**Hand-over note: bench robot for a catalogue maker**

I visited a maker that sells automation equipment from a catalogue to small machine shops, technical colleges and test labs. Its customers load machines and test parts by hand, and have no room for a fenced robot. It wants a six-axis collaborative robot arm, 800 a year.

**Work**
- 5 kg at the tool flange, 919 mm reach, joints at 180°/s.
- Repeatability ±0.05 mm.
- Stops on light contact anywhere along the arm, and can be led by hand.
- Base and last joint turn at least 300° each way.
- If power fails, the loaded tool may sink 5 mm at most.

**Place**
- Upright on a bench. Existing stands have four M8 threads on 170 × 190 mm and two 6 mm pins 232 mm apart, on the line parallel to the 190 mm side.
- Base within 320 × 280 mm, without mating plugs. There is no room for a control cabinet; only a power supply may stand elsewhere.
- 20 kg at most, so that one person can set it up.
- Indoors, 10 to 35 °C, with dust and splashes: IP54.
- Nothing outside that snags or is hard to wipe.

**Connections**
- 48 V DC, 225 W on average.
- Tool flange to ISO 9409-1-50-4-M6, with 24 V, signals and Ethernet for the tool.

**Safety**
- ISO 10218-1; safety functions to ISO 13849-1, category 3, PL d.

**Money**
- Catalogue price about $14,000, so factory cost should stay under $6,000. Tooling has to pay back at this volume.

**The maker's means**
It has CNC lathes and mills, grinding, sheet-metal work, welding, 3D printing and an assembly hall. It buys from foundries, plastic and rubber moulders, extruders, stampers, coaters, board assemblers, and suppliers of gears, motors and bearings.

---

## What the stretched arm asks of each joint

The worst steady case is the arm level and stretched, with 5 kg (49 N) at the flange. Upper arm and forearm are 400 mm each, with a 50 mm crank at the elbow, so each spans √(400² + 50²) = 403 mm. The flange lies 103.5 mm beyond axis 5 and 136 mm to the side. Reach in this pose is √((806.2 + 103.5)² + 136²) = 919.8 mm.

The payload alone loads axis 2 with 49 × 0.910 = 44.6 N m, axis 3 with 24.8 and axis 5 with 5.1. Rolling axis 4 a quarter turn brings the side offset into the arm's plane. The lever from axis 3 to the flange then grows from 507 to √(503.5² + 186²) = 537 mm, which adds 1.5 N m at axes 2 and 3. Axis 4 is worst off with the wrist bent square: 49 × √(0.136² + 0.1035²) = 8.4 N m. The totals below add the arm's own weight, an estimate until the links are weighed.

## Choices that shape the arm

| Question | Chosen | Alternative, and why it loses |
|---|---|---|
| Gear | Strain wave, 100:1 | Planetary: 3 arcmin of backlash is 0.8 mm at 919 mm |
| Feeling contact | Torque sensor after each gear | Motor current: a 20% gear loss on 94 N m hides about 20 N at the flange |
| Controller | Stacked in the base | Cabinet: no room on the bench |
| Shoulder and elbow | Upper arm beside the column, forearm back in the middle plane | Fork: a second bearing per joint, and cheeks that limit folding |
| Links | Sand castings | Die castings: six large dies to pay off on 800 arms a year. Milling from solid wastes most of the metal |
| Brake | Spring-applied friction disc | Pin in a 12-slot motor disc: 30° / 100 = 0.3°, or 4.8 mm at the tool, and then a shock |

The side-by-side layout gives the elbow 140° one way and 170° the other.

## Six joints from four cartridges

Each joint is a cartridge, built and calibrated on the bench, then screwed into its link. Rated torque is the lesser of motor torque × 100 × 0.8 and the gear's limit for average torque.

| Axis | Gear size | Holds, N m | Motor through gear | Gear limit | Rated / peak | Brake × 100 |
|---|---|---|---|---|---|---|
| 1 | 25 | 0 on a level bench | 100 | 140 | 100 / 204 | 150 |
| 2 | 25 | 94 | 100 | 140 | 100 / 204 | 150 |
| 3 | 20 | 45.5 | 52 | 49 | 49 / 82 | 80 |
| 4 | 17 | 10.6 | 20 | 39 | 20 / 50 | 25 |
| 5 | 14 | 5.6 | 20 | 11 | 11 / 28 | 25 |
| 6 | 14 | 0 if centred | 20 | 11 | 11 / 28 | 25 |

Axis 4 would load a size 14 gear above its nominal 7.8 N m. It gets the next gear in the small cartridge, and keeps that cartridge's motor, brake and boards. The two large sizes also share boards and magnet rings. This sharing serves the cost aim.

**Bearing.** Axis 2's peak torque tilts the output bearing of axis 1. On its 64.3 mm roller circle, 2 × 204 / 0.0643 = 6.3 kN, against a rating of 20.9 kN.

**Torque sensor.** Four spokes, about 12 × 7 mm, stand at a mean radius of 32.5 mm. At 204 N m each carries 1,570 N, or just under 19 MPa of mean shear. The spokes also carry the joint's tilting moment; their bending stress and fatigue are still to be worked out.

**Angle.** A thin tube turns with the output and brings its angle back past the motor. One board then reads both motor and output. One encoder signal swings to 5 V, too much for its 3.3 V pin, so a divider of 1 and 2 kΩ brings it down to 5 × 2 / 3 = 3.3 V.

**Heat.** At axes 1 to 3 a heat sink leads the bridge's heat into the motor housing, through 1.2 K/W of metal and 2.4 K/W of pad. I expect a 16 K rise at rated torque.

## Links that stay stiff when opened

The upper arm needs large openings for the screws of two joints, and an open channel twists easily. A cast deck with a hollow crown closes its section under the plastic cover, so the cover carries no arm load.

In the base, a 7 mm foot joins the four bolt pads and helps to feed them as the casting freezes. The pads are 10 mm thick, and faced to 8.3 mm under the bolt heads. Axis 2's peak puts about 204 / (2 × 0.17) = 600 N on each table bolt.

## Materials and processes at 800 a year

| Pieces | Material | Process and what it asks |
|---|---|---|
| Six links | A356 | Sand cast; 3.5 or 4 mm walls, 1.5 mm stock on machined faces; bored and painted |
| Gear and motor housings, bearing plates, clamp rings, collar | 6061-T6 | Turned and drilled; pilots centre them |
| Output hubs, torque sensors, tool flange | 7075-T6 | Turned, drilled; sensor windows milled |
| Motor shafts | 42CrMo4 | Turned, seats ground |
| Covers, wrist cap | PC-ABS | Injection moulded, 2.5 and 2 mm walls |
| Light ring, key mat, grommets | Silicone | Moulded |
| Bore liners, gap rings | Acetal | Turned |
| Bottom plate, cable tray, socket plate | 5052-H32 | Laser cut, flat |
| Flexspline washers | Stainless 304 | Laser cut |
| Circuit boards | FR4 | Placed and reflowed |

Gears, frameless motors, bearings, brakes, magnet rings, gauges, seals, sockets and screws are bought.

The counterbores in the wrist cover's legs are 6 mm wide, since 5.8 mm would leave a 5.5 mm screw head only 0.15 mm a side. The cover's deck meets its wall in a 1.2 mm round, because a sharp corner there could crack. In the collar, the socket plate's screw holes stop 1.2 mm short of the bore; 0.8 mm deeper, they would leave a floor of 0.4 mm. Base, collar and flange are deburred after machining.

## A harness that twists a full turn

The arm's harness runs through the joints, in bores of 18, 14 and 9 mm. A slip ring would have to carry power, two buses and Ethernet at every joint. Instead, a grommet and a tie hold the harness at the ends of a free coil at axes 1 to 5, and a loop in the collar serves axis 6. Of axes 1 to 5, axis 5 has the shortest harness between grommet and tie, about 460 mm for 360° of twist.

Two measuring channels leave each joint on separate buses. They end in separate processors, either of which stops the arm. A stop cuts both motor and brake supplies.

## Keeping dust and splashes out

Lip seals and O-rings hold the grease in. Foam presses an acetal ring across five seams, and the light ring's lip seals axis 4. Covers snap down on foam tape.

## Assembly and service

1. Fit cartridges 1 and 2 to the column and bolt it to the base; add the upper arm.
2. Add the elbow with cartridges 3 and 4, then the forearm, light ring and cartridge 5.
3. Add wrist, cartridge 6, collar and flange.
4. Insert the controller from below. Covers and key cap come last.

Brake, encoders and boards come off a cartridge with hand tools. Controller service means unbolting the arm from its stand, the price of the small footprint.

## Check against the brief

| Target | Verdict |
|---|---|
| 5 kg, 919 mm | Reach met by calculation: 919.8 mm. Load not shown yet: axes 2 and 3 hold 94 of 100 and 45.5 of 49 N m, which leaves 6% and 7% on an estimated arm weight. The links must be weighed and both sums redone before release. By the estimate, the load's centre may lie at most (49 − 45.5) / 49 = 0.07 m beyond the flange |
| 180°/s | To be tested; 3,000 rpm at the motor |
| ±0.05 mm; light contact; leading by hand | To be tested |
| 300° each way | Met: ±360°; cable life to be tested |
| Sink under 5 mm | To be tested; estimate 2 mm, and at most 0.5 mm more from the play of the brake discs |
| Base 320 × 280 mm | Met: 280 × 246 mm over the inlet |
| 20 kg | To be tested on the scales; 17.5 kg specified |
| Stand | Met: 9 mm holes on 170 × 190 mm, 6 mm pin holes 232 mm apart |
| Tool flange | Missed in part: the standard's sizes are kept, but the socket in the middle stands 5 mm beyond the face, so a tool needs an opening there. Before release the socket must be moved clear of both the face and the 6 mm deep recess, which takes a tool's centring boss. The collar's side may take it, but its seat there, its place on the tool board and a way for its lead past the harness's loop have to be worked out |
| Tool supply, signals, Ethernet | Provided by the tool board; to be tested |
| Nothing outside that snags or is hard to wipe | No cable runs outside the arm; wiping of seams and bolt recesses to be tested |
| 48 V, 225 W average | To be tested |
| IP54; 10 to 35 °C | To be tested |
| ISO 10218-1; category 3, PL d | Two channels provided; to be assessed |
| $6,000 | Not costed; sand castings and shared cartridge parts serve it. Payback of patterns and moulds at 800 a year isn't shown either; both need suppliers' prices |

Weak spots that I accept or must close:

- Held at full stretch, axes 2 and 3 pass their gears' nominal torque of 87 and 40 N m by 8% and 14%, which costs gear life. The life that remains in customers' work cycles has to be calculated before release.
- Peak torque and full speed together exceed the supply, so moves are planned within its current.
- No joint has a hard stop; the safety controller watches the limits.
- The brake disc has 0.04 mm beside each shaft flat, since with 0.02 mm it could too easily stick there. If it sticks, only one of its faces may grip, and half of 150 N m can't hold axis 2's 94, nor half of 80 axis 3's 45.5, so a loaded arm could drop. Before release the disc needs a holding test and, if it sticks, a splined seat in place of the flats. The dowel between coupling and torque sensor also needs a fit check.
- Column and wrist castings may hold small shrinkage voids; first castings get sectioned.

The model still has the protruding tool socket.

design.py (build123d, millimetres) builds the pieces and their assembly, and ends with product, the parts list, where each made piece names the folder of its shop programs. Its other words: bodies: what moves as one, the first standing still; joins: how the copies of a body hold; joints: a tree, each at 0 in the pose drawn; couples: gears, screws, belts and cables; cables: drawn only; order: each copy with the way it comes from, and how far; show: about six seconds of the product at work; stands: false if it is held, hung or bolted down; mounted: what a wall, door or bench holds; yearly: how many are made in a year; spec: the ratings, loads, sizes and flows of such a product; drives: what moves each axis; tools: tool points with their payload; unit: two parts of one bought reducer or screw. Part 1 of 4:

FILE: design.py
"""Six-axis collaborative arm, 5 kg at 919 mm, with a torque sensor in each joint and its controller in the base."""

import math
from bisect import bisect
from collections import defaultdict
from dataclasses import dataclass, replace
from functools import cache
from itertools import accumulate

from build123d import *


# ---- Axes
SHOULDER_HEIGHT = 355  # axis 2 above the table
ARM_LENGTH = 400  # axis 2 to axis 3
ELBOW_OFFSET = 50  # axis 3 beside the line of the upper arm, and beside axis 4
FOREARM_LENGTH = 400  # axis 3 to axis 5
WRIST_OFFSET = 136  # axis 4 to axis 6
FLANGE_FACE = 103.5  # axis 5 to the tool
SHOULDER_ANGLE, ELBOW_ANGLE, WRIST_ANGLE = 30, -60, -150
SHOULDER_RANGE, ELBOW_RANGE, TURN_RANGE = (-135, 135), (-140, 170), (-360, 360)
SPEED, RATIO, PAYLOAD = 180, 100, 5
EFFICIENCY, OVERLOAD = 0.8, 2.5  # of a gear with its seals; a motor's peak over its rated torque

# ---- Seams between the links: place along the axis, and radius
SEAM = 1  # the gap
BASE_SEAM, BASE_SEAM_R = 129, 65
SHOULDER_SEAM, SHOULDER_R = 52, 60
ELBOW_SEAM, ELBOW_R = 50, 54
RING_START, RING_END, RING_R = 193, 204, 44.5
RING_SEAM = RING_START + SEAM / 2
WRIST_SEAM, WRIST_SEAM_R = 61, 43
COLLAR_SEAM, COLLAR_R = 65.5, 43.5
WALL, HEAVY_WALL, COVER_WALL = 3.5, 4, 2.5  # links; base and upper arm; covers
COVER_GAP, TAPE_T = 1, 1.5  # at a cover's seam; the foam tape that is squeezed in it
STOCK, DRAFT, CAST_ROUND = 1.5, 1.5, 3  # on cast faces that are machined; degrees; inside corners
EDGE = 0.4  # lead-in on turned edges and pilots
PLAY, GLUE_GAP, PRESS, SLIP = 0.03, 0.04, 0.02, 0.02  # off a spigot in its H7 bore; in a bonded seat; on a pressed one; round a bought ring or pin
GEAR_PLAY = 0.01  # in the pilots that centre a gear's three parts on each other
SEAT_PLAY = 0.12  # off the pilot of a cartridge
MARK_D, MARK_DEPTH, MARK_OFF = 2.5, 0.8, 6  # zero marks beside the seams


def level(radius, z, x=0, full=0):
    """A row square to z."""
    return (x, -radius, z, x, radius, z, radius, 0, full, full)


def bend(inner, outer, half, full_in, full_out):
    """A row of a link that is symmetric about x = 0; inner and outer are (y, z)."""
    return (0, *inner, 0, *outer, half, 0, full_in, full_out)


def mouth(x, y, z, radius, heading, side):
    """A round row square to y; the inside of the bend lies toward the heading (side 1) or away from it (-1)."""
    dx, dz = side * radius * math.sin(math.radians(heading)), side * radius * math.cos(math.radians(heading))
    return (x + dx, y, z + dz, x - dx, y, z - dz, radius, heading, 0, 0)


# ---- Rows that steer each link's loft: x, y, z on the inside of the bend; x, y, z on its outside; half width;
# heading of the row about y; how much fuller than an ellipse it is inside and outside, in per cent
BASE_ROWS = [level(123, 0, full=12), level(117, 20, full=12), level(107, 54, full=12), level(98, 74, full=11),
             level(80, 88, full=6), level(68, 118, full=1), level(BASE_SEAM_R, BASE_SEAM - SEAM / 2)]
COLUMN_ROWS = [level(BASE_SEAM_R, BASE_SEAM + SEAM / 2), level(59, 147), level(51, 183),
               bend((-48, 231), (49, 253), 46, 0, 1), bend((-48, 259), (54, 302), 48, 2, 3),
               bend((-48, 270), (73, 357), 56, 3, 7), bend((-49, 280), (56, 410), 63, 1, 3),
               bend((-50, 289), (0, 421), 63, 0, 1), mouth(0, SEAM / 2 - SHOULDER_SEAM, SHOULDER_HEIGHT, SHOULDER_R, 0, -1)]
ARM_ROWS = [mouth(0, -SHOULDER_SEAM - SEAM / 2, 0, SHOULDER_R, 0, 1),
            bend((-54, 65), (-107, -67), 62, 2, 0), bend((-55, 70), (-147, -55), 66, 1, 5),
            bend((-57, 81), (-159, 5), 60, 1, 3), bend((-57, 104), (-142, 84), 49, 2, 6),
            bend((-58, 197), (-144, 199), 51, 3, 4),
            (8, -60, 298, 7, -142, 314, 49, 4, 4, 4), (15, -59, 337, 33, -150, 372, 52, 19, 2, 2),
            (18, -55, 346, 67, -159, 430, 61, 25, 0, 3), (21, -52, 350, 79, -114, 460, 58, 28, 2, 1),
            mouth(ELBOW_OFFSET, -ELBOW_SEAM - SEAM / 2, ARM_LENGTH, ELBOW_R, 30, -1)]
ELBOW_ROWS = [mouth(0, SEAM / 2 - ELBOW_SEAM, 0, ELBOW_R, -30, 1),
              (-29, -47, 49, 28, -9, -48, 55, -30, 0, 0), (-35, -45, 53, 33, 37, -53, 58, -31, 0, 0),
              (-41, -44, 60, 4, 79, -1, 55, -24, 3, 7), (-47, -44, 97, -49, 54, 52, 47, -3, 1, 8),
              level(45, 176, -ELBOW_OFFSET), level(RING_R, RING_START, -ELBOW_OFFSET)]
FOREARM_ROWS = [level(RING_R, RING_END - FOREARM_LENGTH), level(43, -177),
                bend((-37, -116), (42, -106), 39, 0, 1), bend((-48, -79), (43, -61), 37, 1, 0),
                bend((-55, -63), (64, -41), 35, 4, 2), bend((-57, -55), (96, -5), 42, 3, 8),
                bend((-58, -50), (80, 44), 46, 3, 1), bend((-60, -46), (5, 44), 43, 2, 0),
                mouth(0, SEAM / 2 - WRIST_SEAM, 0, WRIST_SEAM_R, 0, -1)]

# ---- Base
BOLT_SPANS, BOLT_HOLE, BOLT_RECESS, BOLT_SEAT = (170, 190), 9, 33, 10  # four M8 to the table
TABLE_PIN, TABLE_PIN_X = 6, 116
PORT_WIDTH, PORT_HEIGHT, PORT_FLOOR, PORT_WALL, PORT_ROUND, PORT_Z = 58, 56, 10, 107, 5.5, 33  # recesses of the Ethernet ports
PORT_HOLE, PORT_SCREWS = 24, (19, 24)  # D-size panel cut-out
BOX_BACK, BOX_HALF, BOX_TOP, BOX_ROUND, BOX_WALL = -134, 66, 78, 24, 7
SPOT_D, SOCKET_SPOT_D, SPOT_DEPTH = 20, 21, 1  # faced seats of the bolts and the sockets
INLET_AT, INLET_NOSE = (-46, 56), (15, 24)  # y and z of the 48 V inlet on the back of the box; its diameter and length
BOX_VENT, BOX_VENT_SPOT = (-112, -30, 79), 9  # seat of the breather on top of the box
SOCKETS_AT, BUTTON_AT = [(0, 56), (-24, 32), (24, 32)], (46, 56)  # stop button, safety lines, inputs and outputs; on and off
FOOT_T, OPENING_D, LEDGE_TOP, LEDGE_BOSS = 7, 194, 9, (9, 12.5)  # the foot joins the bolt pads, and feeds them as the casting freezes
PLATE_D, PLATE_T, PLATE_Z, PLATE_PCD = 218, 2, 2, 209
GASKET_BORE, GASKET_D, GASKET_T, GASKET_ROOM = 195, 202, 1.5, 1  # inside the screws; the plate seats on metal
PLATE_TOP = PLATE_Z + PLATE_T
BOARD_T = 1.6
STACK_W, STACK_L, STACK_HOLES, STACK_POSTS = 112, 92, (102, 82), (10, 20, 15, 8)
TRAY_D, TRAY_T, TRAY_EAR = 116, 1.5, 10  # over the boards; the harness of axis 1 winds and unwinds on it
RESISTOR_Y, RESISTOR_L, RESISTOR_HOLES = 72, 50, (40, 23)
PORT_FLANGE_T, PORT_COLLAR, PORT_CAP_D = 2.2, 22, 33
PORT_TAIL, SOCKET_TAIL, BUTTON_TAIL, SIDE_TAIL = 22, 15, 26, 10  # behind their seats

# ---- Covers
ARM_SPLIT = -103  # y of the upper arm's cover seam
DECK_TOP, CROWN_TOP, CROWN_W, CROWN_LEAN = -101, -124, 64, 15  # a deck with a hollow crown closes the upper arm's section under the cover
CROWN_LINE = [(0, 0), (5, 290), (ELBOW_OFFSET, ARM_LENGTH)]  # x and z of the crown's middle
CORE_WINDOW, WINDOW_STEPS = 24, (0.34, 0.65, 0.96)  # its core is held and shaken out through three windows along the straight run
TIE_PAD, ARM_TIE_STEPS = (10, 2), (0.48, 0.82)  # diameter and height of the bosses in the crown that the harness is tied to
COLUMN_SPLIT, COLUMN_SPLIT_Z, COLUMN_SPLIT_R = 21, 335, 81  # upright seam that runs out backward in an arc
WRIST_SPLIT = -15  # where the 45 degree seam crosses axis 6
HOOK_W, HOOK_IN, HOOK_T, HOOK_REACH, HOOK_NOSE, HOOK_BARB = 10, 2.9, 1.4, 9, 2.6, 0.8
HOOK_RAMP = 60  # degrees from the pull: a hook holds about 35 N, twice what the foam pushes or more, and lets go when the cover is prised
HOOK_PLAY, POCKET_D, POCKET_RUN, GROOVE_D, GROOVE_W = 0.2, 10, 7.5, 9, 3
ARM_HOOKS, COLUMN_HOOKS = (0, 75, 150, 225, 300, ARM_LENGTH), (320, 378)  # z of each pair; the upper arm has one more at each tip

# ---- Wrist: radius at each z, and the blend into the branch toward axis 5
WRIST_PROFILE = [(40.7, -69), (42.3, -50), (43.4, -20), (44.2, 30), (COLLAR_R, COLLAR_SEAM - SEAM / 2)]
WRIST_BLEND, WRIST_BORE, WRIST_SPOT = 36, 74, 71.5
CAP_SEAM, KEY_FOOT, CAP_TOP, CAP_R, CAP_ROUND, CAP_WALL = -69, -79, -87, 37.3, 2.5, 2
CAP_FOOT, CAP_FOOT_R = CAP_SEAM - COVER_GAP, WRIST_PROFILE[0][0] - 0.2
KEY_ARC, KEY_R, KEY_ANGLES = 78, 30, (30, 150, 270)
DOT_D, DOT_DEPTH, DOT_R, DOT_ANGLE = 2.5, 1, 35.5, 5  # two status dots in the cap's round edge, between each two keys
KEY_PLAY, KEY_STROKE, STEM_R = 0.2, 0.8, 34  # round a key; under its edge; the outside of its stem
SWITCH_H, SWITCH_ANGLES, KEY_GAP = 2.5, (-26, 0, 26), 0.15  # three switches stand under each stem
MAT_T, WEB_T, WEB_SPAN = 1.2, 0.5, 2.2  # the mat, and the thin web on which the stems move
KEY_BOARD_D, DECK_HOLE, INSERT = 75, 36, (2.5, 3.5, 4)  # thread, hole and length of the heat-set inserts in the cover's deck
CAP_BOSS_R, CAP_BOSS_D, CAP_BOSS_BORE, CAP_BOSS_FLOOR, CAP_PLUG_L = 23.5, 7.5, 5, 2, 3  # for the screws that hold the cap, and the plugs over them
LEG_R, LEG_D, LEG_BORE, LEG_FOOT, LEG_FLOOR = 35.5, 8.6, 6, -34.5, 2.5  # the cover's three hollow legs, which are screwed down
LUG_ANGLES, LUG_D, LUG_L, LUG_SPOT = (45, 135), 8, 10, 10  # two stand on lugs of the casting
LEG_POST_ANGLE, LEG_POST = 292.5, 65  # the third, where the casting is cut away, on a post in its seat ring

# ---- Light ring and forearm coupling
BAND_T, BAND_STRETCH = 2.5, 1.7  # the band is moulded so much under its seat
LIP_L, LIP_BEND, LIP_ROOT_R, LIP_TIP_R = 2, 0.4, (41.3, 42.1), (42.6, 43.1)  # its lip, how far the elbow's face presses it back, and its radii once fitted
COUPLING_D, COUPLING_Z, COUPLING_SCREW_Z = 76, (195.5, 205), 199.5
LIGHT_BOARD, LIGHT_LEAD_R, LIGHT_WAY = (60, 80, 1), 34, 3  # bore, diameter, thickness; where its lead leaves, and by what hole

# ---- Collar and tool flange, ISO 9409-1-50-4-M6
COLLAR_END, FLANGE_RIM = 89.5, 95
SPIGOT_D, TOOL_PCD, TOOL_THREAD, TOOL_PIN, TOOL_RECESS, TOOL_RECESS_DEPTH = 63, 50, 6, 6, 31.5, 6
COLLAR_BORE, COLLAR_WAY, FLANGE_PCD, FLANGE_PILOT, FLANGE_PLAY = 70, 24, 78, 2, 0.05
FLANGE_DOWEL_ANGLE, FLANGE_DOWEL_PROUD = 90, 2.5  # it clocks the flange, with the tool's pin hole in line with the collar's zero mark
TOOL_BOARD_D, TOOL_BOARD_PCD, TOOL_BOARD_ROOM = 68, 61, 2.5
SOCKET_PLATE, SOCKET_FLAT, SOCKET_Z, SOCKET_SCREWS = (31, 18, 2), 38, 78.5, (25, 12)
SIDE_THREAD, CENTRE_THREAD, VENT_ANGLE = 10, 12, 318

# ---- Metric threads: pitch, clearance hole, head diameter, key size
PITCH = {2: 0.4, 2.5: 0.45, 3: 0.5, 4: 0.7, 5: 0.8, 6: 1, 12: 1, 16: 1.5}
CLEAR = {2: 2.4, 2.5: 2.9, 3: 3.4, 4: 4.5}
HEAD = {2: 3.8, 2.5: 4.5, 3: 5.5, 4: 7}
KEY = {2: 1.5, 2.5: 2, 3: 2.5, 4: 3}
SINK = {2.5: 5, 3: 6, 4: 7.5}
LENGTHS = (5, 6, 8, 10, 12, 14, 16, 20, 25)


@dataclass(frozen=True)
class Size:
    """One size of joint cartridge. z points to the output, from the circular spline's rear face. Screws are (circle, count, thread)."""
    number: int
    spline: tuple  # circular spline: diameter, width
    spline_screws: tuple
    teeth_d: float
    o_ring: tuple  # on both faces of the circular spline: bore, cord
    cup: float  # to the flexspline's output face
    boss: tuple  # of the flexspline: diameter, thickness
    boss_screws: tuple
    tube_d: float
    roller: tuple  # crossed roller bearing: bore, diameter, width, rollers' circle
    rating: float  # of that bearing, kN
    pilot_d: float  # in the link that carries the cartridge
    seat: float  # z of the flange's rear face
    flange: tuple  # diameter, thickness
    mount_screws: tuple
    nose_d: float
    clamp_t: float
    clamp_screws: tuple
    neck_d: float  # the output seal runs on it
    hub_screws: tuple
    sensor: tuple  # diameter, thickness, width of a window, width of a spoke
    rim_screws: tuple
    floor: float  # of the driven link, under the rim screws
    motor: tuple  # diameter, stack, end winding, stator bore, rotor bore, bare rim
    shell_d: float
    shell_screws: tuple
    plate_t: float
    ball: tuple  # motor bearing: number, bore, diameter, width, inner ring
    seal: tuple  # motor seal: diameter, width
    brake: tuple  # diameter, length
    brake_screws: tuple
    lead: tuple  # way of the motor's leads: circle, diameter
    ring: tuple  # both magnet rings: bore, diameter, radius of the reader's middle
    tail: tuple  # bearing beside the output's magnet ring: number, bore, diameter, width, inner ring
    post_pcd: float
    board: tuple  # bore, diameter
    power: tuple  # 48 V plugs: wires and contacts a pole, in from socket_r, across the sector
    gear: tuple  # N m: nominal at 2000 rpm, limit for the average, repeated peak
    torque: tuple  # N m: motor, brake
    grams: tuple  # gear set, crossed roller bearing, stator, rotor, brake

    rated = property(lambda s: min(round(s.torque[0] * RATIO * EFFICIENCY), s.gear[1]))  # what both motor and gear bear without a pause
    peak = property(lambda s: min(round(s.torque[0] * OVERLOAD * RATIO * EFFICIENCY), s.gear[2]))
    roller_z = property(lambda s: s.cup + 3)
    roller_top = property(lambda s: s.roller_z + s.roller[2])
    sensor_z = property(lambda s: s.roller_top + s.clamp_t + 1)
    output = property(lambda s: s.sensor_z + s.sensor[1])
    flange_top = property(lambda s: s.seat + s.flange[1])
    mouth_d = property(lambda s: s.flange[0] + 2)
    washer_t = property(lambda s: s.boss_screws[2] / 2)
    seat_d = property(lambda s: s.ball[1] - 1)  # of wave generator, brake disc and encoder hub
    front_ball = property(lambda s: -RECESS - s.seal[1] - 1 - s.ball[3])
    stack_top = property(lambda s: s.front_ball - 3.5)
    stack_z = property(lambda s: s.stack_top - s.motor[1])
    wall_z = property(lambda s: s.stack_z - s.motor[2] - 1.5)
    rear_ball = property(lambda s: s.wall_z - s.ball[3])
    rear = property(lambda s: s.rear_ball - 2.5)
    brake_z = property(lambda s: s.rear - s.brake[1])
    post_l = property(lambda s: s.brake[1] + BOARD_GAP)
    encoder_z = property(lambda s: s.rear - s.post_l - BOARD_T)
    motor_ring_z = property(lambda s: s.encoder_z + BOARD_T + READER_T + READER_GAP)
    output_ring_z = property(lambda s: s.encoder_z - READER_T - READER_GAP - MAGNET_T)
    drive_z = property(lambda s: s.encoder_z - BOARD_GAP - BOARD_T)
    tube_z = property(lambda s: s.drive_z + BOARD_T)
    tail_z = property(lambda s: s.drive_z - SHIELD_GAP - s.tail[3])
    shield_z = property(lambda s: s.drive_z - SHORT_POST - SHIELD_T)
    grommet_z = property(lambda s: s.shield_z - GROMMET_FLANGE)
    shelf_z = property(lambda s: s.drive_z + BOARD_T + PAD_GAP)
    dowel = property(lambda s: (s.mount_screws[2], 4 * s.mount_screws[2] - 4))
    lip = property(lambda s: s.clamp_t - 1)  # height and width of the output seal
    hub_top = property(lambda s: s.roller_top - RECESS)
    winding_d = property(lambda s: s.motor[0] - 2 * s.motor[5])
    socket_r = property(lambda s: s.board[1] / 2 - 6.5)  # of the sockets round the drive board
    plug_r = property(lambda s: s.board[1] / 2 - 4)  # of the motor's plug, which stands clear of the brake


# ---- Joint cartridges
RECESS, SPIGOT = 1.5, 2  # depth of a pilot's recess, and of a housing's spigot
SINK_Z = -4  # the spline screws' heads bear here
SHELL_FLANGE_T, BOARD_GAP, SHORT_POST, POST_STUD = 3.5, 8, 6, 5
SHIELD_T, SHIELD_ARM, SHIELD_ROUND, SHIELD_GAP, SHIELD_WALL = 2.5, 6, 3, 2.2, 1.5  # the end shield's arms; room for the plugs under its boss; the wall round its bearing
DISC_FLOAT = 0.5  # at each end of a brake disc's hub: the 0.1 that the disc moves to be clamped, and the wear of its lining
DISC_PLAY = 0.04  # beside each of the shaft's flats and round it, so that the disc slides
SINK_W, SINK_LEG, SINK_WAY, SHELF_R, SHELF_T = 36, 7.5, 14, 19, 3  # heat sink: width, depth of its legs, way between them, its shelf's inner edge and thickness
SINK_ROUND, SINK_SCREW, SINK_THREAD = 2.5, 30, 6  # corners of its notch; length of its two M3, and what goes into the motor housing
GAP_PAD, PAD_GAP = (28, 8, 4), 3.5  # between that shelf and the drive board; it gives an eighth over the copper and three eighths over the bridge's transistors
MAGNET_T, READER_T, READER_GAP = 1.6, 0.9, 0.4  # a magnet ring, the chip that reads it, and the air between them
RING_RIM, SET_SCREW, SHAFT_FLAT = 1, (2.5, 4), 0.4  # wall round and behind a magnet ring; thread and length; depth of the two flats that drive the brake
POST_ANGLES, LEAD_ANGLE, BRAKE_LEAD_ANGLE, ENCODER_ANGLE = (90, 210, 330), 270, 30, 150
TUBE_SECTOR, LINK_SECTOR, GAUGE_SECTOR, SPARE_SECTOR = 150, 30, 240, 300  # where the harness, the torque sensor and the keys or light plug into a drive board
TUBE_WALL, CLAMP_PILOT, GAUGE_T, GAUGE_TAB, FACE_RELIEF = 1, 1, 0.2, (3, 4, 0.9), 1
SENSOR_ROOT = 2  # fillet from a torque sensor's neck to its spokes, which carry the joint's tilting moment too
BEARING_SHIM_T, END_PLAY = 0.5, 0.03  # behind the motor's rear bearing
BOSS_PROUD, CORD, SQUEEZE = 2, 1, 0.25  # a flexspline's boss beyond its diaphragm; the O-ring under a clamp ring; of every O-ring
SLOTS, POLES, AIR_GAP, MAGNET_PROUD = 18, 20, 0.6, 2
SHIM_T, CLAMP_NIP, GROMMET_FLANGE, LINER_FLANGE = 0.15, 0.2, 1.5, 1
SEAT_RING, CABLE_WAY, GAP_RING_H, GAP_REBATE, FOAM_RING_T = 10, 42, 4.1, 2.2, 2
GAP_RING_GROWTH = 0.5  # room for the acetal ring to grow in its rebate when the joint is hot
LARGE = Size(25, spline=(85, 10), spline_screws=(75, 12, 4), teeth_d=63.5, o_ring=(66, 1), cup=31.8, boss=(40, 5.3), boss_screws=(30, 8, 4), tube_d=20,
             roller=(50, 80, 13, 64.3), rating=20.9, pilot_d=89, seat=2, flange=(105, 6), mount_screws=(97, 12, 4), nose_d=96, clamp_t=5, clamp_screws=(88, 12, 3),
             neck_d=58, hub_screws=(41, 8, 4), sensor=(86, 8, 5, 12), rim_screws=(78, 12, 4), floor=7,
             motor=(70, 18, 5, 51, 40, 2), shell_d=76, shell_screws=(83, 6, 3), plate_t=8, ball=(6805, 25, 37, 7, 28.8), seal=(32, 4),
             brake=(56, 15), brake_screws=(50, 3, 2.5), lead=(61.5, 5), ring=(21, 34.5, 13.5), tail=(6704, 20, 27, 4, 22.2), post_pcd=63, board=(24, 70), power=(3, 4, 8.5),
             gear=(87, 140, 204), torque=(1.25, 1.5), grams=(420, 270, 271, 112, 190))  # the gear is of the high-torque series
MEDIUM = Size(20, spline=(70, 7.5), spline_screws=(62, 12, 3), teeth_d=50.8, o_ring=(53.5, 1), cup=28.8, boss=(32, 4.3), boss_screws=(24, 8, 3), tube_d=16,
              roller=(40, 65, 10, 52), rating=10.6, pilot_d=81, seat=2, flange=(97, 6), mount_screws=(89, 12, 4), nose_d=81, clamp_t=5, clamp_screws=(73, 12, 3),
              neck_d=47, hub_screws=(32, 8, 4), sensor=(74, 8, 5, 6), rim_screws=(66, 12, 4), floor=7,
              motor=(60, 13, 4.5, 43, 33, 1.8), shell_d=69, shell_screws=(75, 6, 3), plate_t=8, ball=(6804, 20, 32, 7, 23.8), seal=(26, 4),
              brake=(48, 13), brake_screws=(42, 3, 2.5), lead=(52, 5), ring=LARGE.ring, tail=LARGE.tail, post_pcd=LARGE.post_pcd, board=LARGE.board, power=LARGE.power,
              gear=(40, 49, 82), torque=(0.65, 0.8), grams=(280, 160, 158, 65, 120))
SMALL = Size(14, spline=(50, 6), spline_screws=(44, 6, 3), teeth_d=35.6, o_ring=(38, 0.8), cup=24.5, boss=(23, 3), boss_screws=(17, 6, 3), tube_d=11,
             roller=(30, 55, 10, 41.5), rating=8.36, pilot_d=64, seat=18, flange=(76, 4), mount_screws=(70, 8, 3), nose_d=68, clamp_t=4, clamp_screws=(61, 8, 2.5),
             neck_d=37, hub_screws=(23, 6, 3), sensor=(60, 6, 4, 3), rim_screws=(53, 8, 3), floor=5,
             motor=(50, 8, 4, 35, 26, 1.6), shell_d=54, shell_screws=(59, 6, 2.5), plate_t=7, ball=(6802, 15, 24, 5, 17.9), seal=(21, 3),
             brake=(38, 11), brake_screws=(33, 3, 2), lead=(43, 4.5), ring=(15, 29, 11.25), tail=(6701, 12, 18, 4, 13.8), post_pcd=47, board=(15, 60), power=(2, 3, 7),
             gear=(7.8, 11, 28), torque=(0.25, 0.25), grams=(90, 120, 83, 32, 62))
# Axis 4 rolls the wrist with its load: the small cartridge with the next gear and a stouter sensor
STOUT = replace(SMALL, number=17, spline=(60, 6.5), spline_screws=(54, 12, 3), teeth_d=43.2, o_ring=(46, 1), cup=27.5, boss=(27, 3.5), boss_screws=(19, 6, 4),
                seat=21, sensor=(60, 8, 4, 5), gear=(24, 39, 54), grams=(150, *SMALL.grams[1:]))

# ---- Cables, and their sockets on the boards
BEND = 3.2  # least radius of a cable, in diameters
POWER_D, WIRE_D, BUS_D, AUX_D, LEAD_D, FLAT_LEAD = 2, 1.4, 3, 2, 1.5, (1.8, 0.5)  # 1.3 mm2 in the base; 0.5 mm2 in the arm; four pairs for torsion; two cores of 0.22 mm2; signal leads
PLUS_LANE, MINUS_LANE, BUS_LANE, AUX_LANE, GAUGE_LANE = (1.7, 2.3), (-1.7, 2.3), (0, -2), (3.1, -0.3), (-3.3, -0.2)  # in a cable tube
MOTOR_HIGH, BUS_HIGH, AUX_HIGH, LEAD_HIGH, DC_HIGH, SIDE_ENTRY = 17, 7.3, 8, 6.3, 1, 2.4  # where the wires leave mated plugs: MR30, JST GH, PH and SH upright; Pico-Lock and JST lying
XT_PITCH, MOTOR_PITCH, DC_PITCH, DC_PLUG_L = 5, 3.5, 2, 5.5  # XT30, MR30, Pico-Lock; from the middle of its socket to the back of its plug
BUS_AT, AUX_AT, ENCODER_AT = (2, -8), (8.5, -5.5), (-1, -5.5)  # on a drive board: in from socket_r, and across the sector
ENCODER_LEAD_AT, NOTCH = (2, 12), (5, 18)  # likewise on the encoder board, beside its notch; how far in a notch goes, and its width
THERMISTOR_AT, THERMISTOR_D, THERMISTOR_HIGH = (19.5, 11), 0.7, 1.5  # socket of the winding's thermistor on the encoder board: from the axis, and across; its lead
BUNDLE_D, TIE_EYE, TIE_STRAP, TIE_REACH = 5.5, (7.4, 1.8), (3.6, 1.2), 8.5  # the harness drawn tight; a screw-on tie's eye and strap, and from its screw to the harness
COIL_POSTS = {4: (28, 22.5, 50), 5: (32.5, 247.5, 15)}  # the posts that the harness is tied to beyond these axes: radius, angle, length
# Between grommet and tie the harness lies in a coil, which winds and unwinds as its joint turns: turns, first and last radius and height, the angle at its end, its hand
COILS = {1: (2.75, (21, 50), (15, 15), 285, 1), 2: (1, (22, 28), (16, 23), 20, 1), 3: (1, (22, 28), (17, 29), 200, 1),
         4: (4.75, (20, 19), (20, 60), 330, 1), 5: (1.875, (21, 26), (12, 20), 300, -1)}
EDGE_SOCKETS = {  # on the edges of the controller's boards: the way that each faces, and its place along the edge
    "power": {"inlet": (180, 26), "button": (180, -26), "arm": (0, 0), "aux": (0, -30), "resistor": (90, 0), "cut-out": (90, 22), "up": (270, 24)},
    "safety": {"stop": (180, 0), "lines": (180, 24), "down": (270, 24), "up": (90, 28)},
    "task": {"io": (180, -24), "near port": (270, 0), "far port": (90, 0), "down": (90, 28), "arm": (0, -10)}}
TOOL_BUS_AT, TOOL_DC_AT, TOOL_SIDE_AT, KEY_SOCKET_AT = (20, 10), (7.5, 10), (-10, 24), (0, -12)  # mouths of the sockets on the tool board and the key board
TOOL_LOOP, TOOL_LOOP_Z, TIE_Y, TIE_XS, TIE_BAND = 17.5, 77.5, -6, (11.5, 20), (2.5, 1)  # half the side of the loop in the collar; the tie at its end

BASE = COLUMN = Location()
ARM = Pos(0, 0, SHOULDER_HEIGHT) * Rot(0, SHOULDER_ANGLE, 0)
ELBOW = ARM * Pos(ELBOW_OFFSET, 0, ARM_LENGTH) * Rot(0, ELBOW_ANGLE, 0)
FOREARM = ELBOW * Pos(-ELBOW_OFFSET, 0, FOREARM_LENGTH)
WRIST = FLANGE = FOREARM * Rot(0, WRIST_ANGLE, 0) * Pos(0, -WRIST_OFFSET, 0)
FRAMES = {"base": BASE, "column": COLUMN, "upper arm": ARM, "elbow": ELBOW, "forearm": FOREARM, "wrist": WRIST, "flange": FLANGE}


def facing(origin, z_dir, x_dir=(1, 0, 0)):
    return Location(Plane(origin, x_dir, z_dir))


def toward(angle):
    return (math.cos(math.radians(angle)), math.sin(math.radians(angle)), 0)


def sideways(x, y, z, clocked=0):
    """A frame that looks along -y, turned so many degrees from x toward z."""
    return facing((x, y, z), NEAR) * Rot(0, 0, clocked)


@dataclass(frozen=True, eq=False)
class Axle:
    """A joint. Its cartridge sits in the carrier, sunk below the seam; both frames lie in the seam, with z toward the driven link."""
    number: int
    size: Size
    radius: float
    sunk: float
    carrier: str
    in_carrier: Location
    driven: str
    in_driven: Location

    reach = property(lambda a: a.size.output - a.size.seat - a.sunk)  # of the sensor's face beyond the seam
    shift = property(lambda a: Pos(0, 0, -a.sunk - a.size.seat))
    fixed = property(lambda a: FRAMES[a.carrier] * a.in_carrier * a.shift)
    turning = property(lambda a: FRAMES[a.driven] * a.in_driven * a.shift)


DOWN, UP, NEAR, FAR = (0, 0, -1), (0, 0, 1), (0, -1, 0), (0, 1, 0)
AXIS_1 = Axle(1, LARGE, BASE_SEAM_R, 12, "column", facing((0, 0, BASE_SEAM), DOWN, toward(120)), "base", facing((0, 0, BASE_SEAM), DOWN))
AXIS_2 = Axle(2, LARGE, SHOULDER_R, 5, "column", sideways(0, -SHOULDER_SEAM, SHOULDER_HEIGHT, 240), "upper arm", sideways(0, -SHOULDER_SEAM, 0))
AXIS_3 = Axle(3, MEDIUM, ELBOW_R, 4, "elbow", sideways(0, -ELBOW_SEAM, 0, 90), "upper arm", sideways(ELBOW_OFFSET, -ELBOW_SEAM, ARM_LENGTH))
AXIS_4 = Axle(4, STOUT, RING_R, 29, "elbow", facing((-ELBOW_OFFSET, 0, RING_SEAM), UP, toward(60)), "forearm", facing((0, 0, RING_SEAM - FOREARM_LENGTH), UP))
AXIS_5 = Axle(5, SMALL, WRIST_SEAM_R, 12, "forearm", sideways(0, -WRIST_SEAM, 0, 240), "wrist", sideways(0, WRIST_OFFSET - WRIST_SEAM, 0, 90))
AXIS_6 = Axle(6, SMALL, COLLAR_R, 26, "wrist", facing((0, 0, COLLAR_SEAM), UP, toward(0)), "flange", facing((0, 0, COLLAR_SEAM), UP, NEAR))
AXES = (AXIS_1, AXIS_2, AXIS_3, AXIS_4, AXIS_5, AXIS_6)


# ======================================================================== Holes, profiles and lofts
@dataclass(frozen=True)
class Bore:
    """A drilled hole from a point, along a way. thread is how deep it is tapped at d; sink is a counterbore (d, depth), cone a countersink's diameter."""
    at: tuple
    way: tuple
    d: float
    depth: float
    thread: float = 0
    sink: tuple = ()
    cone: float = 0
    reamed: bool = False
    blind: bool = False
    pitch: float = 0  # if not the usual one
    flat: bool = False  # cut with a flat end

    def moved(self, place):
        frame = Plane(place)
        return replace(self, at=tuple(frame.from_local_coords(self.at)), way=tuple(frame.from_local_coords(self.way) - frame.origin))


def polar(radius, angle, z=0):
    return (radius * math.cos(math.radians(angle)), radius * math.sin(math.radians(angle)), z)


def angles(screws, half_step=False, start=0):
    return [start + (k + half_step / 2) * 360 / screws[1] for k in range(screws[1])]


def corners(width, length):
    return [(i * width / 2, j * length / 2) for i, j in ((1, 1), (-1, 1), (-1, -1), (1, -1))]


def tapped(at, way, m, depth, through=False):
    return Bore(at, way, m, depth if through else depth + round(1.6 * PITCH[m], 1), thread=depth, blind=not through)


def passing(at, way, m, depth, sunk=0):
    return Bore(at, way, CLEAR[m], depth, sink=(SINK[m], sunk) if sunk else ())


def screw_length(grip, m):
    """The shortest stock screw that goes 1.5 diameters into its thread."""
    return next(length for length in LENGTHS if length >= grip + 1.5 * m - 0.01)


def thread_for(grip, m):
    """How deep to tap for the screw that spans this grip."""
    return screw_length(grip, m) - grip + round(1.6 * PITCH[m], 1)


def revolved(points):
    """A solid of revolution about z from its (radius, z) outline."""
    return Solid.revolve(Face(Wire.make_polygon([(r, 0, z) for r, z in points])), 360, Axis.Z)


def drill(holes):
    """Takes the holes out of the part that is being built."""
    cutters = []
    for h in holes:
        r, core = h.d / 2, (h.d - PITCH[h.d]) / 2 if h.blind and h.thread else h.d / 2
        entry = [(h.sink[0] / 2, 0), (h.sink[0] / 2, h.sink[1]), (r, h.sink[1])] if h.sink else [(h.cone / 2, 0), (r, h.cone / 2 - r)] if h.cone else [(r, 0)]
        run_out = [(r, h.thread), (core, h.thread)] if core < r else []
        tip = h.depth + core * math.tan(math.radians(20)) * h.blind
        cutters.append(Location(Plane(h.at, z_dir=h.way)) * revolved([(0, 0), *entry, *run_out, (core, h.depth), (0, tip)]))
    add(cutters, mode=Mode.SUBTRACT)


def stepped(*steps):
    """(radius, z) along one side of a turned piece, from z, diameter, z, diameter, ... z."""
    return [(d / 2, z) for low, d, high in zip(steps[0::2], steps[1::2], steps[2::2]) for z in (low, high)]


def profile(outside, inside, edge=EDGE):
    """The outline of a turned piece, both sides given with z rising; each square outer corner gets its lead-in."""
    ring, points = [Vector(p) for p in outside + inside[::-1]], []
    for before, corner, after in zip(ring[-1:] + ring, ring, ring[1:] + ring[:1]):
        a, b = corner - before, after - corner
        size = min(edge, round(0.4 * a.length, 1), round(0.4 * b.length, 1))
        if a.cross(b).Z > 0 and abs(a.dot(b)) < 1e-6 and size > 0:
            points += [corner - a.normalized() * size, corner + b.normalized() * size]
        else:
            points.append(corner)
    return [(p.X, p.Y) for p in points]


def turn(points, mode=Mode.ADD):
    """Revolves an outline into the part that is being built."""
    with BuildSketch(Plane.XZ, mode=Mode.PRIVATE) as outline:
        Polygon(*points, align=None)
    revolve(outline.sketch, Axis.Z, mode=mode)


def sleeve(bore, diameter, low, high):
    return profile(stepped(low, diameter, high), stepped(low, bore, high), 0.2)


def flat_ring(bore, diameter, thickness, holes=(), hole_d=0):
    with BuildPart() as ring:
        with BuildSketch():
            Circle(diameter / 2)
            Circle(bore / 2, mode=Mode.SUBTRACT)
            if holes:
                with Locations(*holes):
                    Circle(hole_d / 2, mode=Mode.SUBTRACT)
        extrude(amount=thickness)
    return ring.part


def plug(*steps):
    """A stepped, solid cylinder along z."""
    return revolved([(0, steps[0]), *stepped(*steps), (0, steps[-1])])


def block(low, high):
    return Solid.make_box(*(b - a for a, b in zip(low, high)), Plane(low))


def cone(z0, r0, z1, r1):
    return revolved([(0, z0), (r0, z0), (r1, z1), (0, z1)])


def row_at(rows, s):
    """The row at s, from 0 to 1, on the cubic B-spline that the rows steer."""
    spans = len(rows) - 3
    knots, u = [0] * 3 + list(range(spans + 1)) + [spans] * 3, s * spans
    k = min(max(int(u), 0), spans - 1)
    near = list(rows[k:k + 4])
    for step in (1, 2, 3):
        for i in range(3, step - 1, -1):
            share = (u - knots[k + i]) / (knots[k + i + 4 - step] - knots[k + i])
            near[i] = [a + share * (b - a) for a, b in zip(near[i - 1], near[i])]
    return near[3]


def skin_point(row, t):
    """The point at the angle t round a row, from the outside of the bend."""
    inner, outer, (half, heading, full_in, full_out) = Vector(*row[0:3]), Vector(*row[3:6]), row[6:]
    across = Vector(math.cos(math.radians(heading)), 0, -math.sin(math.radians(heading)))
    swell = (1 - math.sin(2 * t) ** 2 * (full_out * (1 + math.cos(t)) + full_in * (1 - math.cos(t))) / 50) ** -0.25
    return (inner + outer) / 2 + (outer - inner) * (swell * math.cos(t) / 2) + across * (half * swell * math.sin(t))


def lofted(loops):
    """A solid through closed rows of points, each drawn as two curves that meet smoothly."""
    wires = []
    for points in loops:
        half, ring = len(points) // 2, points * 2
        ways = [(ring[i + 1] - ring[i - 1]) * (2 / 3) - (ring[i + 2] - ring[i - 2]) / 12 for i in (0, half)]
        wires.append(Wire([Edge.make_spline(ring[i:i + half + 1], [way / pace for way in ways[::order]], parameters=[pace * k for k in range(half + 1)], scale=False)
                           for i, order, pace in ((0, 1, 1), (half, -1, 2))]))
    return Solid.make_loft(wires)


def stations(rows, count):
    """Places along the rows at even steps of the link's inner and outer sides together, since a loft through uneven ones bulges."""
    fine = [row_at(rows, k / 400) for k in range(401)]
    run = [0, *accumulate(math.dist(a[3:6], b[3:6]) + math.dist(a[:3], b[:3]) for a, b in zip(fine, fine[1:]))]
    spots = [(bisect(run, length := run[-1] * k / (count - 1)) - 1, length) for k in range(count - 1)]
    return [(i + (length - run[i]) / (run[i + 1] - run[i])) / 400 for i, length in spots] + [1]


def skin(rows, wall=0, count=33, around=28):
    """A link's outer body or, with a wall, the room inside it."""
    loops = []
    for s in stations(rows, count):
        row, ahead, points = row_at(rows, s), row_at(rows, s + 0.001), []
        middle = (Vector(*row[0:3]) + Vector(*row[3:6])) / 2
        square = (skin_point(row, 0) - middle).cross(skin_point(row, math.pi / 2) - middle).normalized()
        for t in (math.pi * (1 + 2 * i / around) for i in range(around)):
            p = skin_point(row, t)
            normal = (skin_point(row, t + 0.001) - p).cross(skin_point(ahead, t) - p).normalized()
            inward = normal * math.copysign(wall, normal.dot(middle - p))
            points.append(p + inward - square * inward.dot(square) * (s in (0, 1)))
        loops.append(points)
    return lofted(loops)


def surface_at(body, start, way):
    """The first point and normal that a line from outside meets."""
    return min(body.find_intersection_points(Axis(start, way)), key=lambda hit: (hit[0] - Vector(start)).length)


# ======================================================================== What the links share
def seat_steps(a):
    """Bores for a cartridge, from the deepest out to the seam: pilot, mouth, and the gap ring's rebate."""
    s = a.size
    rebate = () if a is AXIS_4 else (-SEAM / 2 - GAP_REBATE, s.mouth_d + 4)
    return (-a.sunk - SEAT_RING - 1, s.pilot_d, -a.sunk, s.mouth_d, *rebate, 0)


def cup_steps(a):
    """Bores in a driven link, from the seam inward: the gap ring's rebate, the cup, the sensor's pilot, the cable way."""
    s = a.size
    return (0, s.mouth_d + 4.6, SEAM / 2 + GAP_REBATE, s.mouth_d, a.reach - RECESS, s.sensor[0], a.reach, CABLE_WAY, a.reach + s.floor + 1)


def led_in(steps, pilot):
    """The room of stepped bores, with a lead-in at the mouth of the pilot."""
    points = stepped(*steps)
    k = [i for i, p in enumerate(points) if p[0] == pilot / 2]
    mouth_end, way = (k[1], -1) if steps[0] < 0 else (k[0], 1)
    r, z = points[mouth_end]
    points[mouth_end:mouth_end + 1] = [(r + EDGE, z), (r, z + way * EDGE)][::way]
    return revolved([(0, steps[0]), *points, (0, steps[-1])])


def seat_holes(a):
    pcd, _, m = a.size.mount_screws
    first, *others = [polar(pcd / 2, angle, -a.sunk) for angle in angles(a.size.mount_screws)]
    holes = [Bore(first, DOWN, m - PRESS, 2 * m, reamed=True, blind=True), *(tapped(p, DOWN, m, thread_for(a.size.flange[1], m)) for p in others)]
    return [h.moved(a.in_carrier) for h in holes]


def cup_holes(a):
    pcd, _, m = a.size.rim_screws
    first, *others = [polar(pcd / 2, angle, a.reach) for angle in angles(a.size.rim_screws)]
    holes = [Bore(first, UP, m + SLIP, a.size.floor + 0.5, reamed=True), *(passing(p, UP, m, a.size.floor + 0.5) for p in others)]
    return [h.moved(a.in_driven) for h in holes]


def seat_pad(a):
    """The metal that a seat is bored from."""
    return a.in_carrier * plug(-a.sunk - SEAT_RING, 2 * a.radius + 10, 8)


def padded(room, *axles):
    """A link's room less the pads of its seats, which run into the wall in a fillet."""
    for a in axles:
        room -= seat_pad(a)
        pad = [face for face in room.faces() if face.geom_type != GeomType.BSPLINE and (face.center() - a.in_carrier.position).length < 80]
        room = room.fillet(CAST_ROUND, [edge for face in pad for edge in face.edges().filter_by(GeomType.BSPLINE)])
    return room


def cut_seat(a):
    add(a.in_carrier * led_in(seat_steps(a), a.size.pilot_d), mode=Mode.SUBTRACT)
    drill(seat_holes(a))


def cut_cup(a):
    add(a.in_driven * led_in(cup_steps(a), a.size.sensor[0]), mode=Mode.SUBTRACT)
    drill(cup_holes(a))


def zero_mark(body, frame, z, angle=0):
    """A drilled dot on the skin, beside a seam."""
    plane = Plane(frame)
    start = plane.from_local_coords(polar(70, angle, z))
    way = (plane.from_local_coords((0, 0, z)) - start).normalized()
    return Bore(tuple(surface_at(body, start, way)[0] - way * 0.5), tuple(way), MARK_D, 0.5 + MARK_DEPTH / 2, blind=True)


def hook_frame(body, point, out, way):
    """Frame of a cover's snap hook, out from the point, where the outline over the catch is narrowest: x outward, z into the casting."""
    point, out, way = Vector(point), Vector(out), Vector(way)
    starts = [point + out * 200 + out.cross(way) * along + way * deep for along in (-HOOK_W / 2, HOOK_W / 2) for deep in (0, HOOK_REACH + GROOVE_W)]
    return facing(point + out * min((surface_at(body, start, -out)[0] - point).dot(out) for start in starts), way, out)


def hook_pairs(body, points, way):
    return [hook_frame(body, point, (side, 0, 0), way) for point in points for side in (1, -1)]


def hook_root(frame):
    """The thickening of the cover's wall that a hook grows from; it leans inward by the draft."""
    back = -HOOK_IN - HOOK_T
    foot = Wire.make_polygon([(back, -HOOK_W / 2, 6), (9, -HOOK_W / 2, 6), (9, HOOK_W / 2, 6), (back, HOOK_W / 2, 6)])
    head = Wire.make_polygon([(back - 0.6, -HOOK_W / 2 - 1, -60), (9, -HOOK_W / 2 - 1, -60), (9, HOOK_W / 2 + 1, -60), (back - 0.6, HOOK_W / 2 + 1, -60)])
    return frame * Solid.make_loft([foot, head], ruled=True)


def catch_pad(frame):
    """The thickening of the casting's wall that a catch is milled in."""
    rims = [Wire.make_polygon([(x, -y, z), (2, -y - 4, z), (2, y + 4, z), (x, y, z)]) for x, y, z in ((-4.2, 8, -14), (-5, 9, 16))]
    return frame * Solid.make_loft(rims, ruled=True)


def hook(frame):
    face, back, tip = -HOOK_IN, 0.1 - HOOK_IN - HOOK_T, HOOK_REACH + HOOK_NOSE
    ramp = [(face + out, HOOK_REACH - 0.2 + out / math.tan(math.radians(HOOK_RAMP))) for out in (0, HOOK_BARB)]
    outline = [(back, -7), (face - 0.2, -7), (face, -6), *ramp, (face + HOOK_BARB, HOOK_REACH + 0.6), (face - 0.5, tip), (back + 0.2, tip)]
    return frame * Solid.extrude(Face(Wire.make_polygon([(x, 0.2 - HOOK_W / 2, z) for x, z in outline])), (0, HOOK_W - 0.4, 0))


@cache
def catch():
    """The pocket that a hook enters and the groove that its barb drops into."""
    floor = HOOK_REACH - 0.1 + GROOVE_W
    with BuildPart() as room:
        for d, outer, low in ((POCKET_D, HOOK_PLAY - HOOK_IN, -10), (GROOVE_D, HOOK_PLAY + HOOK_BARB - HOOK_IN, floor - GROOVE_W)):
            with BuildSketch(Plane.XY.offset(low)):
                with Locations((outer - d / 2, 0)):
                    SlotCenterToCenter(POCKET_RUN, d, 90)
            extrude(amount=floor - low)
    return room.part


def cover(outer, room, zone, hooks):
    with BuildPart() as shell:
        add(outer)
        add(zone, mode=Mode.INTERSECT)
        add(room, mode=Mode.SUBTRACT)
        add(hooks)
    return shell.part


def seam_tape(outer, room, zone):
    """The foam tape on a cover's rim, as thick as it is sold; it follows the wall's width"""
    with BuildPart() as tape:
        add(outer)
        add(zone(COVER_GAP - TAPE_T) - zone(COVER_GAP), mode=Mode.INTERSECT)
        add(room, mode=Mode.SUBTRACT)
    return tape.part


# ======================================================================== Base
def back_box(inset, back):
    """The box behind the base: its top rises toward the body, and its sides and back lean in by the draft."""
    lean, half = math.tan(math.radians(DRAFT)), BOX_HALF - inset
    with BuildPart() as box:
        for plane, top in ((Plane((back, 0, 0), (0, 1, 0), (1, 0, -lean * (not inset))), BOX_TOP - inset), (Plane.YZ.offset(-30), BOX_TOP - inset + 9)):
            with BuildSketch(plane) as section:
                Polygon((half + 80 * lean, -20), (half - (top - 60) * lean, top), (-half + (top - 60) * lean, top), (-half - 80 * lean, -20), align=None)
                fillet(section.vertices().group_by(Axis.Y)[-1], BOX_ROUND - inset)
        loft()
        if not inset:
            fillet(box.faces().sort_by(Axis.X)[0].edges(), 3)
        split(bisect_by=Plane.XY)
    return box.part


def bolt_recesses(grow=0):
    """Upright pockets in the four corners, open outward."""
    with BuildPart() as pocket:
        with BuildSketch(Plane.XY.offset(BOLT_SEAT if not grow else -1)):
            with Locations((20, 0)):
                SlotCenterToCenter(40, BOLT_RECESS - 1 + 2 * grow)
        extrude(amount=75, taper=-1.2)
    return [Pos(x, y) * Rot(0, 0, math.degrees(math.atan2(y, x))) * pocket.part for x, y in corners(*BOLT_SPANS)]


def port_recesses(grow=0):
    """Milled from the sides; grown, the metal that they are milled from."""
    with BuildPart() as pocket:
        with BuildSketch(Plane.XZ.offset(PORT_WALL - grow)):
            with Locations((0, PORT_FLOOR + PORT_HEIGHT / 2 - 2 * grow)):
                RectangleRounded(PORT_WIDTH + 2 * grow, PORT_HEIGHT + 4 * grow, PORT_ROUND)
        extrude(amount=30)
    return [Rot(0, 0, turn_by) * pocket.part for turn_by in (0, 180)]


@cache
def base_skin():
    with BuildPart() as body:
        add(skin(BASE_ROWS, count=21, around=48))
        add(back_box(0, BOX_BACK - INLET_AT[1] * math.tan(math.radians(DRAFT))))
        add(bolt_recesses(), mode=Mode.SUBTRACT)
    return body.part

@cache
def base_room():
    a = AXIS_1
    cup_r = a.size.mouth_d / 2 + HEAVY_WALL
    cup = [(0, -5), (80, -5), (80, 12), (cup_r + 3, 12), (cup_r, 16), (cup_r, a.reach + 2), (a.size.sensor[0] / 2 + 4, a.reach + a.size.floor), (0, a.reach + a.size.floor)]
    with BuildPart() as room:
        add(skin(BASE_ROWS, HEAVY_WALL, count=21, around=48))
        add(back_box(HEAVY_WALL, BOX_BACK + SPOT_DEPTH + BOX_WALL))
        add(bolt_recesses(HEAVY_WALL + 0.5) + port_recesses(6), mode=Mode.SUBTRACT)
        add(plug(-2, 400, FOOT_T, PLATE_D + 8, LEDGE_TOP), mode=Mode.SUBTRACT)
        add([Pos(polar(PLATE_PCD / 2, angle)) * cone(FOOT_T, LEDGE_BOSS[0] / 2 + 0.5, LEDGE_BOSS[1], LEDGE_BOSS[0] / 2) for angle in PLATE_ANGLES], mode=Mode.SUBTRACT)
        add(a.in_driven * revolved(cup), mode=Mode.SUBTRACT)
    return room.part


INLET, BUTTON, *SOCKETS = [facing((BOX_BACK + SPOT_DEPTH, y, z), (-1, 0, 0), NEAR) for y, z in (INLET_AT, BUTTON_AT, *SOCKETS_AT)]
PORTS = [facing((0, side * PORT_WALL, PORT_Z), (0, side, 0), (-side, 0, 0)) for side in (-1, 1)]
PORT_POINTS = corners(*PORT_SCREWS)[1::2]
PLATE_ANGLES = angles((PLATE_PCD, 12), True)
OPENING_STEPS = (-1, PLATE_D + 1, PLATE_TOP, GASKET_D + 1, PLATE_TOP + GASKET_ROOM, OPENING_D, LEDGE_TOP + 1)


def base_holes():
    holes = [Bore((x, y, 0), UP, BOLT_HOLE, BOLT_SEAT) for x, y in corners(*BOLT_SPANS)]
    holes += [Bore((x, y, BOLT_SEAT), DOWN, SPOT_D, STOCK + 0.2, flat=True) for x, y in corners(*BOLT_SPANS)]
    holes += [Bore((0, side * TABLE_PIN_X, 0), UP, TABLE_PIN, 6, reamed=True, blind=True) for side in (1, -1)]
    holes += [tapped(polar(PLATE_PCD / 2, angle, PLATE_TOP), UP, 3, 4.8) for angle in PLATE_ANGLES]
    holes += [replace(tapped((0, 0, 3), DOWN, 16, 3 + BOX_WALL, True), sink=(SOCKET_SPOT_D, 3), pitch=1 if at is BUTTON else 1.5).moved(at) for at in (INLET, BUTTON, *SOCKETS)]
    holes += [tapped((x, y, 0), DOWN, 3, 6.5, True).moved(port) for port in PORTS for x, y in PORT_POINTS]
    return holes + [Bore((0, 0, 0), DOWN, PORT_HOLE, 7).moved(port) for port in PORTS]


def base_vent():
    return replace(tapped((0, 0, 2), DOWN, 5, 3 + HEAVY_WALL, True), sink=(BOX_VENT_SPOT, 2)).moved(Pos(BOX_VENT))


def base_marks():
    return [zero_mark(base_skin(), BASE, BASE_SEAM - MARK_OFF, 90)]


def make_base():
    with BuildPart() as base:
        add(base_skin())
        add(base_room(), mode=Mode.SUBTRACT)
        add(port_recesses(), mode=Mode.SUBTRACT)
        add(plug(*OPENING_STEPS), mode=Mode.SUBTRACT)
        cut_cup(AXIS_1)
        drill([*base_holes(), base_vent(), *base_marks()])
    return base.part


def make_bottom_plate():
    with BuildPart() as plate:
        with BuildSketch():
            Circle(PLATE_D / 2)
            with Locations(*[polar(PLATE_PCD / 2, angle) for angle in PLATE_ANGLES], *corners(*STACK_HOLES), *RESISTOR_POINTS):
                Circle(CLEAR[3] / 2, mode=Mode.SUBTRACT)
        extrude(amount=PLATE_T)
    return plate.part


RESISTOR_POINTS = [(x, y + RESISTOR_Y) for x, y in corners(*RESISTOR_HOLES)[::2]]


def make_cable_tray():
    reach, angle = math.hypot(*STACK_HOLES), math.degrees(math.atan2(*STACK_HOLES[::-1]))
    with BuildPart() as tray:
        with BuildSketch() as outline:
            Circle(TRAY_D / 2)
            for side in (1, -1):
                SlotCenterToCenter(reach, TRAY_EAR, side * angle)
            fillet([v for edge in outline.edges().filter_by(GeomType.LINE) for v in edge.vertices() if math.hypot(v.X, v.Y) < TRAY_D / 2 + 0.1], 3)
            with Locations(*corners(*STACK_HOLES)):
                Circle(CLEAR[3] / 2, mode=Mode.SUBTRACT)
        extrude(amount=TRAY_T)
    return tray.part


def make_bottom_gasket():
    return flat_ring(GASKET_BORE, GASKET_D, GASKET_T)


# ======================================================================== Column
@cache
def column_skin():
    return skin(COLUMN_ROWS)


def column_zone(gap):
    """All that lies behind the column cover's seam, moved back by gap."""
    y, r = COLUMN_SPLIT + gap, COLUMN_SPLIT_R - gap
    with BuildPart() as zone:
        with BuildSketch(Plane.YZ):
            with BuildLine():
                Polyline((y + r, COLUMN_SPLIT_Z - r), (y + r + 30, COLUMN_SPLIT_Z - r), (y + r + 30, 460), (y, 460), (y, COLUMN_SPLIT_Z))
                CenterArc((y + r, COLUMN_SPLIT_Z), r, 180, 90)
            make_face()
        extrude(amount=110, both=True)
    return zone.part


@cache
def column_room():
    return padded(skin(COLUMN_ROWS, WALL), AXIS_1, AXIS_2).cut(*map(catch_pad, column_hooks()))


@cache
def column_hooks():
    return hook_pairs(column_skin(), [(0, COLUMN_SPLIT, z) for z in COLUMN_HOOKS], NEAR)


def column_marks():
    return [zero_mark(column_skin(), sideways(0, -SHOULDER_SEAM, SHOULDER_HEIGHT), -MARK_OFF), zero_mark(column_skin(), COLUMN, BASE_SEAM + MARK_OFF, 90)]


def make_column():
    with BuildPart() as column:
        add(column_skin())
        add(column_room(), mode=Mode.SUBTRACT)
        add(column_zone(0), mode=Mode.SUBTRACT)
        cut_seat(AXIS_1)
        cut_seat(AXIS_2)
        add([frame * catch() for frame in column_hooks()], mode=Mode.SUBTRACT)
        drill(column_marks())
    return column.part


@cache
def column_lining():
    return skin(COLUMN_ROWS, COVER_WALL)


@cache
def column_cover_room():
    return column_lining().cut(*map(hook_root, column_hooks()))


def make_column_cover():
    return cover(column_skin(), column_cover_room(), column_zone(COVER_GAP), [hook(frame) for frame in column_hooks()])


def make_column_cover_tape():
    return seam_tape(column_skin(), column_lining(), column_zone)


# ======================================================================== Upper arm
@cache
def arm_skin():
    return skin(ARM_ROWS, count=61)


def arm_zone(gap):
    return block((-120, ARM_SPLIT - gap - 100, -120), (160, ARM_SPLIT - gap, 520))


def tower(a):
    """The cup of a joint, where it stands up inside the cover."""
    r, top = a.size.mouth_d / 2 + WALL, a.reach + a.size.floor
    return a.in_driven * revolved([(0, 30), (r + 0.5, 30), (r, a.reach - 1), (a.size.sensor[0] / 2 + 5, top), (0, top)])


def along_crown(step, y=CROWN_TOP):
    """A frame over the crown's middle line, with z toward the cover and y toward the elbow."""
    (x0, z0), (x1, z1), _ = CROWN_LINE
    return sideways(x0 + step * (x1 - x0), y, z0 + step * (z1 - z0), -math.degrees(math.atan2(x1 - x0, z1 - z0)))


def crown(inset):
    """Its outside or, with an inset, the room in it. At each end it runs into the wall of a cup, clear of the screws."""
    with BuildPart() as body:
        with BuildSketch(Plane.XZ.offset(-DECK_TOP - 2 * inset - 1)):
            for start, end in zip(CROWN_LINE, CROWN_LINE[1:]):
                SlotCenterPoint((Vector(start) + Vector(end)) / 2, end, CROWN_W - inset)
        extrude(amount=DECK_TOP + inset + 1 - CROWN_TOP, taper=CROWN_LEAN)
        for a in (AXIS_2, AXIS_3):
            r = a.size.sensor[0] / 2 + 3 + inset
            add(a.in_driven * cone(30, r, 80, r + 1.3), mode=Mode.SUBTRACT)
        fillet(body.faces().sort_by(Axis.Y)[0].edges().filter_by(GeomType.LINE), CAST_ROUND + WALL - inset)
    return body.part


ARM_TIES = [along_crown(step) * Pos(-TIE_REACH, 0) for step in ARM_TIE_STEPS]  # beside the crown's middle line, so that the harness lies along it


@cache
def arm_deck():
    with BuildPart() as deck:
        add([block((-120, DECK_TOP, -120), (160, DECK_TOP + WALL, 520)), crown(0)])
        foot = deck.faces().filter_by(Axis.Y).sort_by(Axis.Y)[-2].inner_wires()[0]
        fillet(foot.edges().filter_by(GeomType.CIRCLE, reverse=True), CAST_ROUND)
        add([crown(WALL), *(along_crown(step) * cone(-WALL - 1, CORE_WINDOW / 2, 1, CORE_WINDOW / 2 + 0.3) for step in WINDOW_STEPS)], mode=Mode.SUBTRACT)
        add([seat * cone(-WALL - TIE_PAD[1], TIE_PAD[0] / 2, -1, TIE_PAD[0] / 2 + 0.5) for seat in ARM_TIES])
    return deck.part


def arm_pads():
    """Each cup's wall, which runs into the arm's wall at its round end, and the catches between the cups."""
    pads = [AXIS_2.in_driven * cone(-4, SHOULDER_R + 10, 11, SHOULDER_R - 5)]
    for a, away in ((AXIS_2, (0, -7)), (AXIS_3, (5, 8))):
        r = a.size.mouth_d / 2 + WALL + 0.7 + math.hypot(*away)
        seam = a.in_driven.position.Y
        pads += [a.in_driven * Pos(*away) * cone(-5, r + 1.2, seam - ARM_SPLIT + 1, r)]
    return pads + [catch_pad(frame) for frame in arm_hooks() if ARM_HOOKS[0] < frame.position.Z < ARM_HOOKS[-1]]


@cache
def arm_hooks():
    """All round the cover; the catches at the round ends open into the cups, inside the seals."""
    tips = [hook_frame(arm_skin(), (x, ARM_SPLIT, z), out, FAR) for x, z, out in ((0, 0, DOWN), (ELBOW_OFFSET, ARM_LENGTH, UP))]
    return hook_pairs(arm_skin(), [(0, ARM_SPLIT, z) for z in ARM_HOOKS], FAR) + tips


def arm_holes():
    return [tapped((0, 0, 0), DOWN, 3, TIE_PAD[1] + WALL + 0.2, True).moved(seat) for seat in ARM_TIES]


def arm_marks():
    return [zero_mark(arm_skin(), a.in_driven, MARK_OFF) for a in (AXIS_2, AXIS_3)]


@cache
def arm_room():
    """Under the deck and over it."""
    return skin(ARM_ROWS, HEAVY_WALL, count=61) - arm_deck()


@cache
def arm_blank():
    """The upper arm before it is bored."""
    with BuildPart() as arm:
        add(arm_skin())
        add(arm_zone(0), mode=Mode.SUBTRACT)
        add(arm_room().cut(*arm_pads()), mode=Mode.SUBTRACT)
        add([tower(AXIS_2), tower(AXIS_3), arm_deck() & arm_zone(-1)])
    return arm.part


def make_upper_arm():
    with BuildPart() as arm:
        add(arm_blank())
        cut_cup(AXIS_2)
        cut_cup(AXIS_3)
        add([frame * catch() for frame in arm_hooks()], mode=Mode.SUBTRACT)
        drill(arm_holes() + arm_marks())
    return arm.part


@cache
def arm_lining():
    return skin(ARM_ROWS, COVER_WALL, count=61)


@cache
def arm_cover_room():
    return arm_lining().cut(*map(hook_root, arm_hooks()))


def make_arm_cover():
    return cover(arm_skin(), arm_cover_room(), arm_zone(COVER_GAP), [hook(frame) for frame in arm_hooks()])


def make_arm_cover_tape():
    return seam_tape(arm_skin(), arm_lining(), arm_zone)


# ======================================================================== Elbow
@cache
def elbow_skin():
    return skin(ELBOW_ROWS)


@cache
def elbow_room():
    return padded(skin(ELBOW_ROWS, WALL), AXIS_3, AXIS_4)
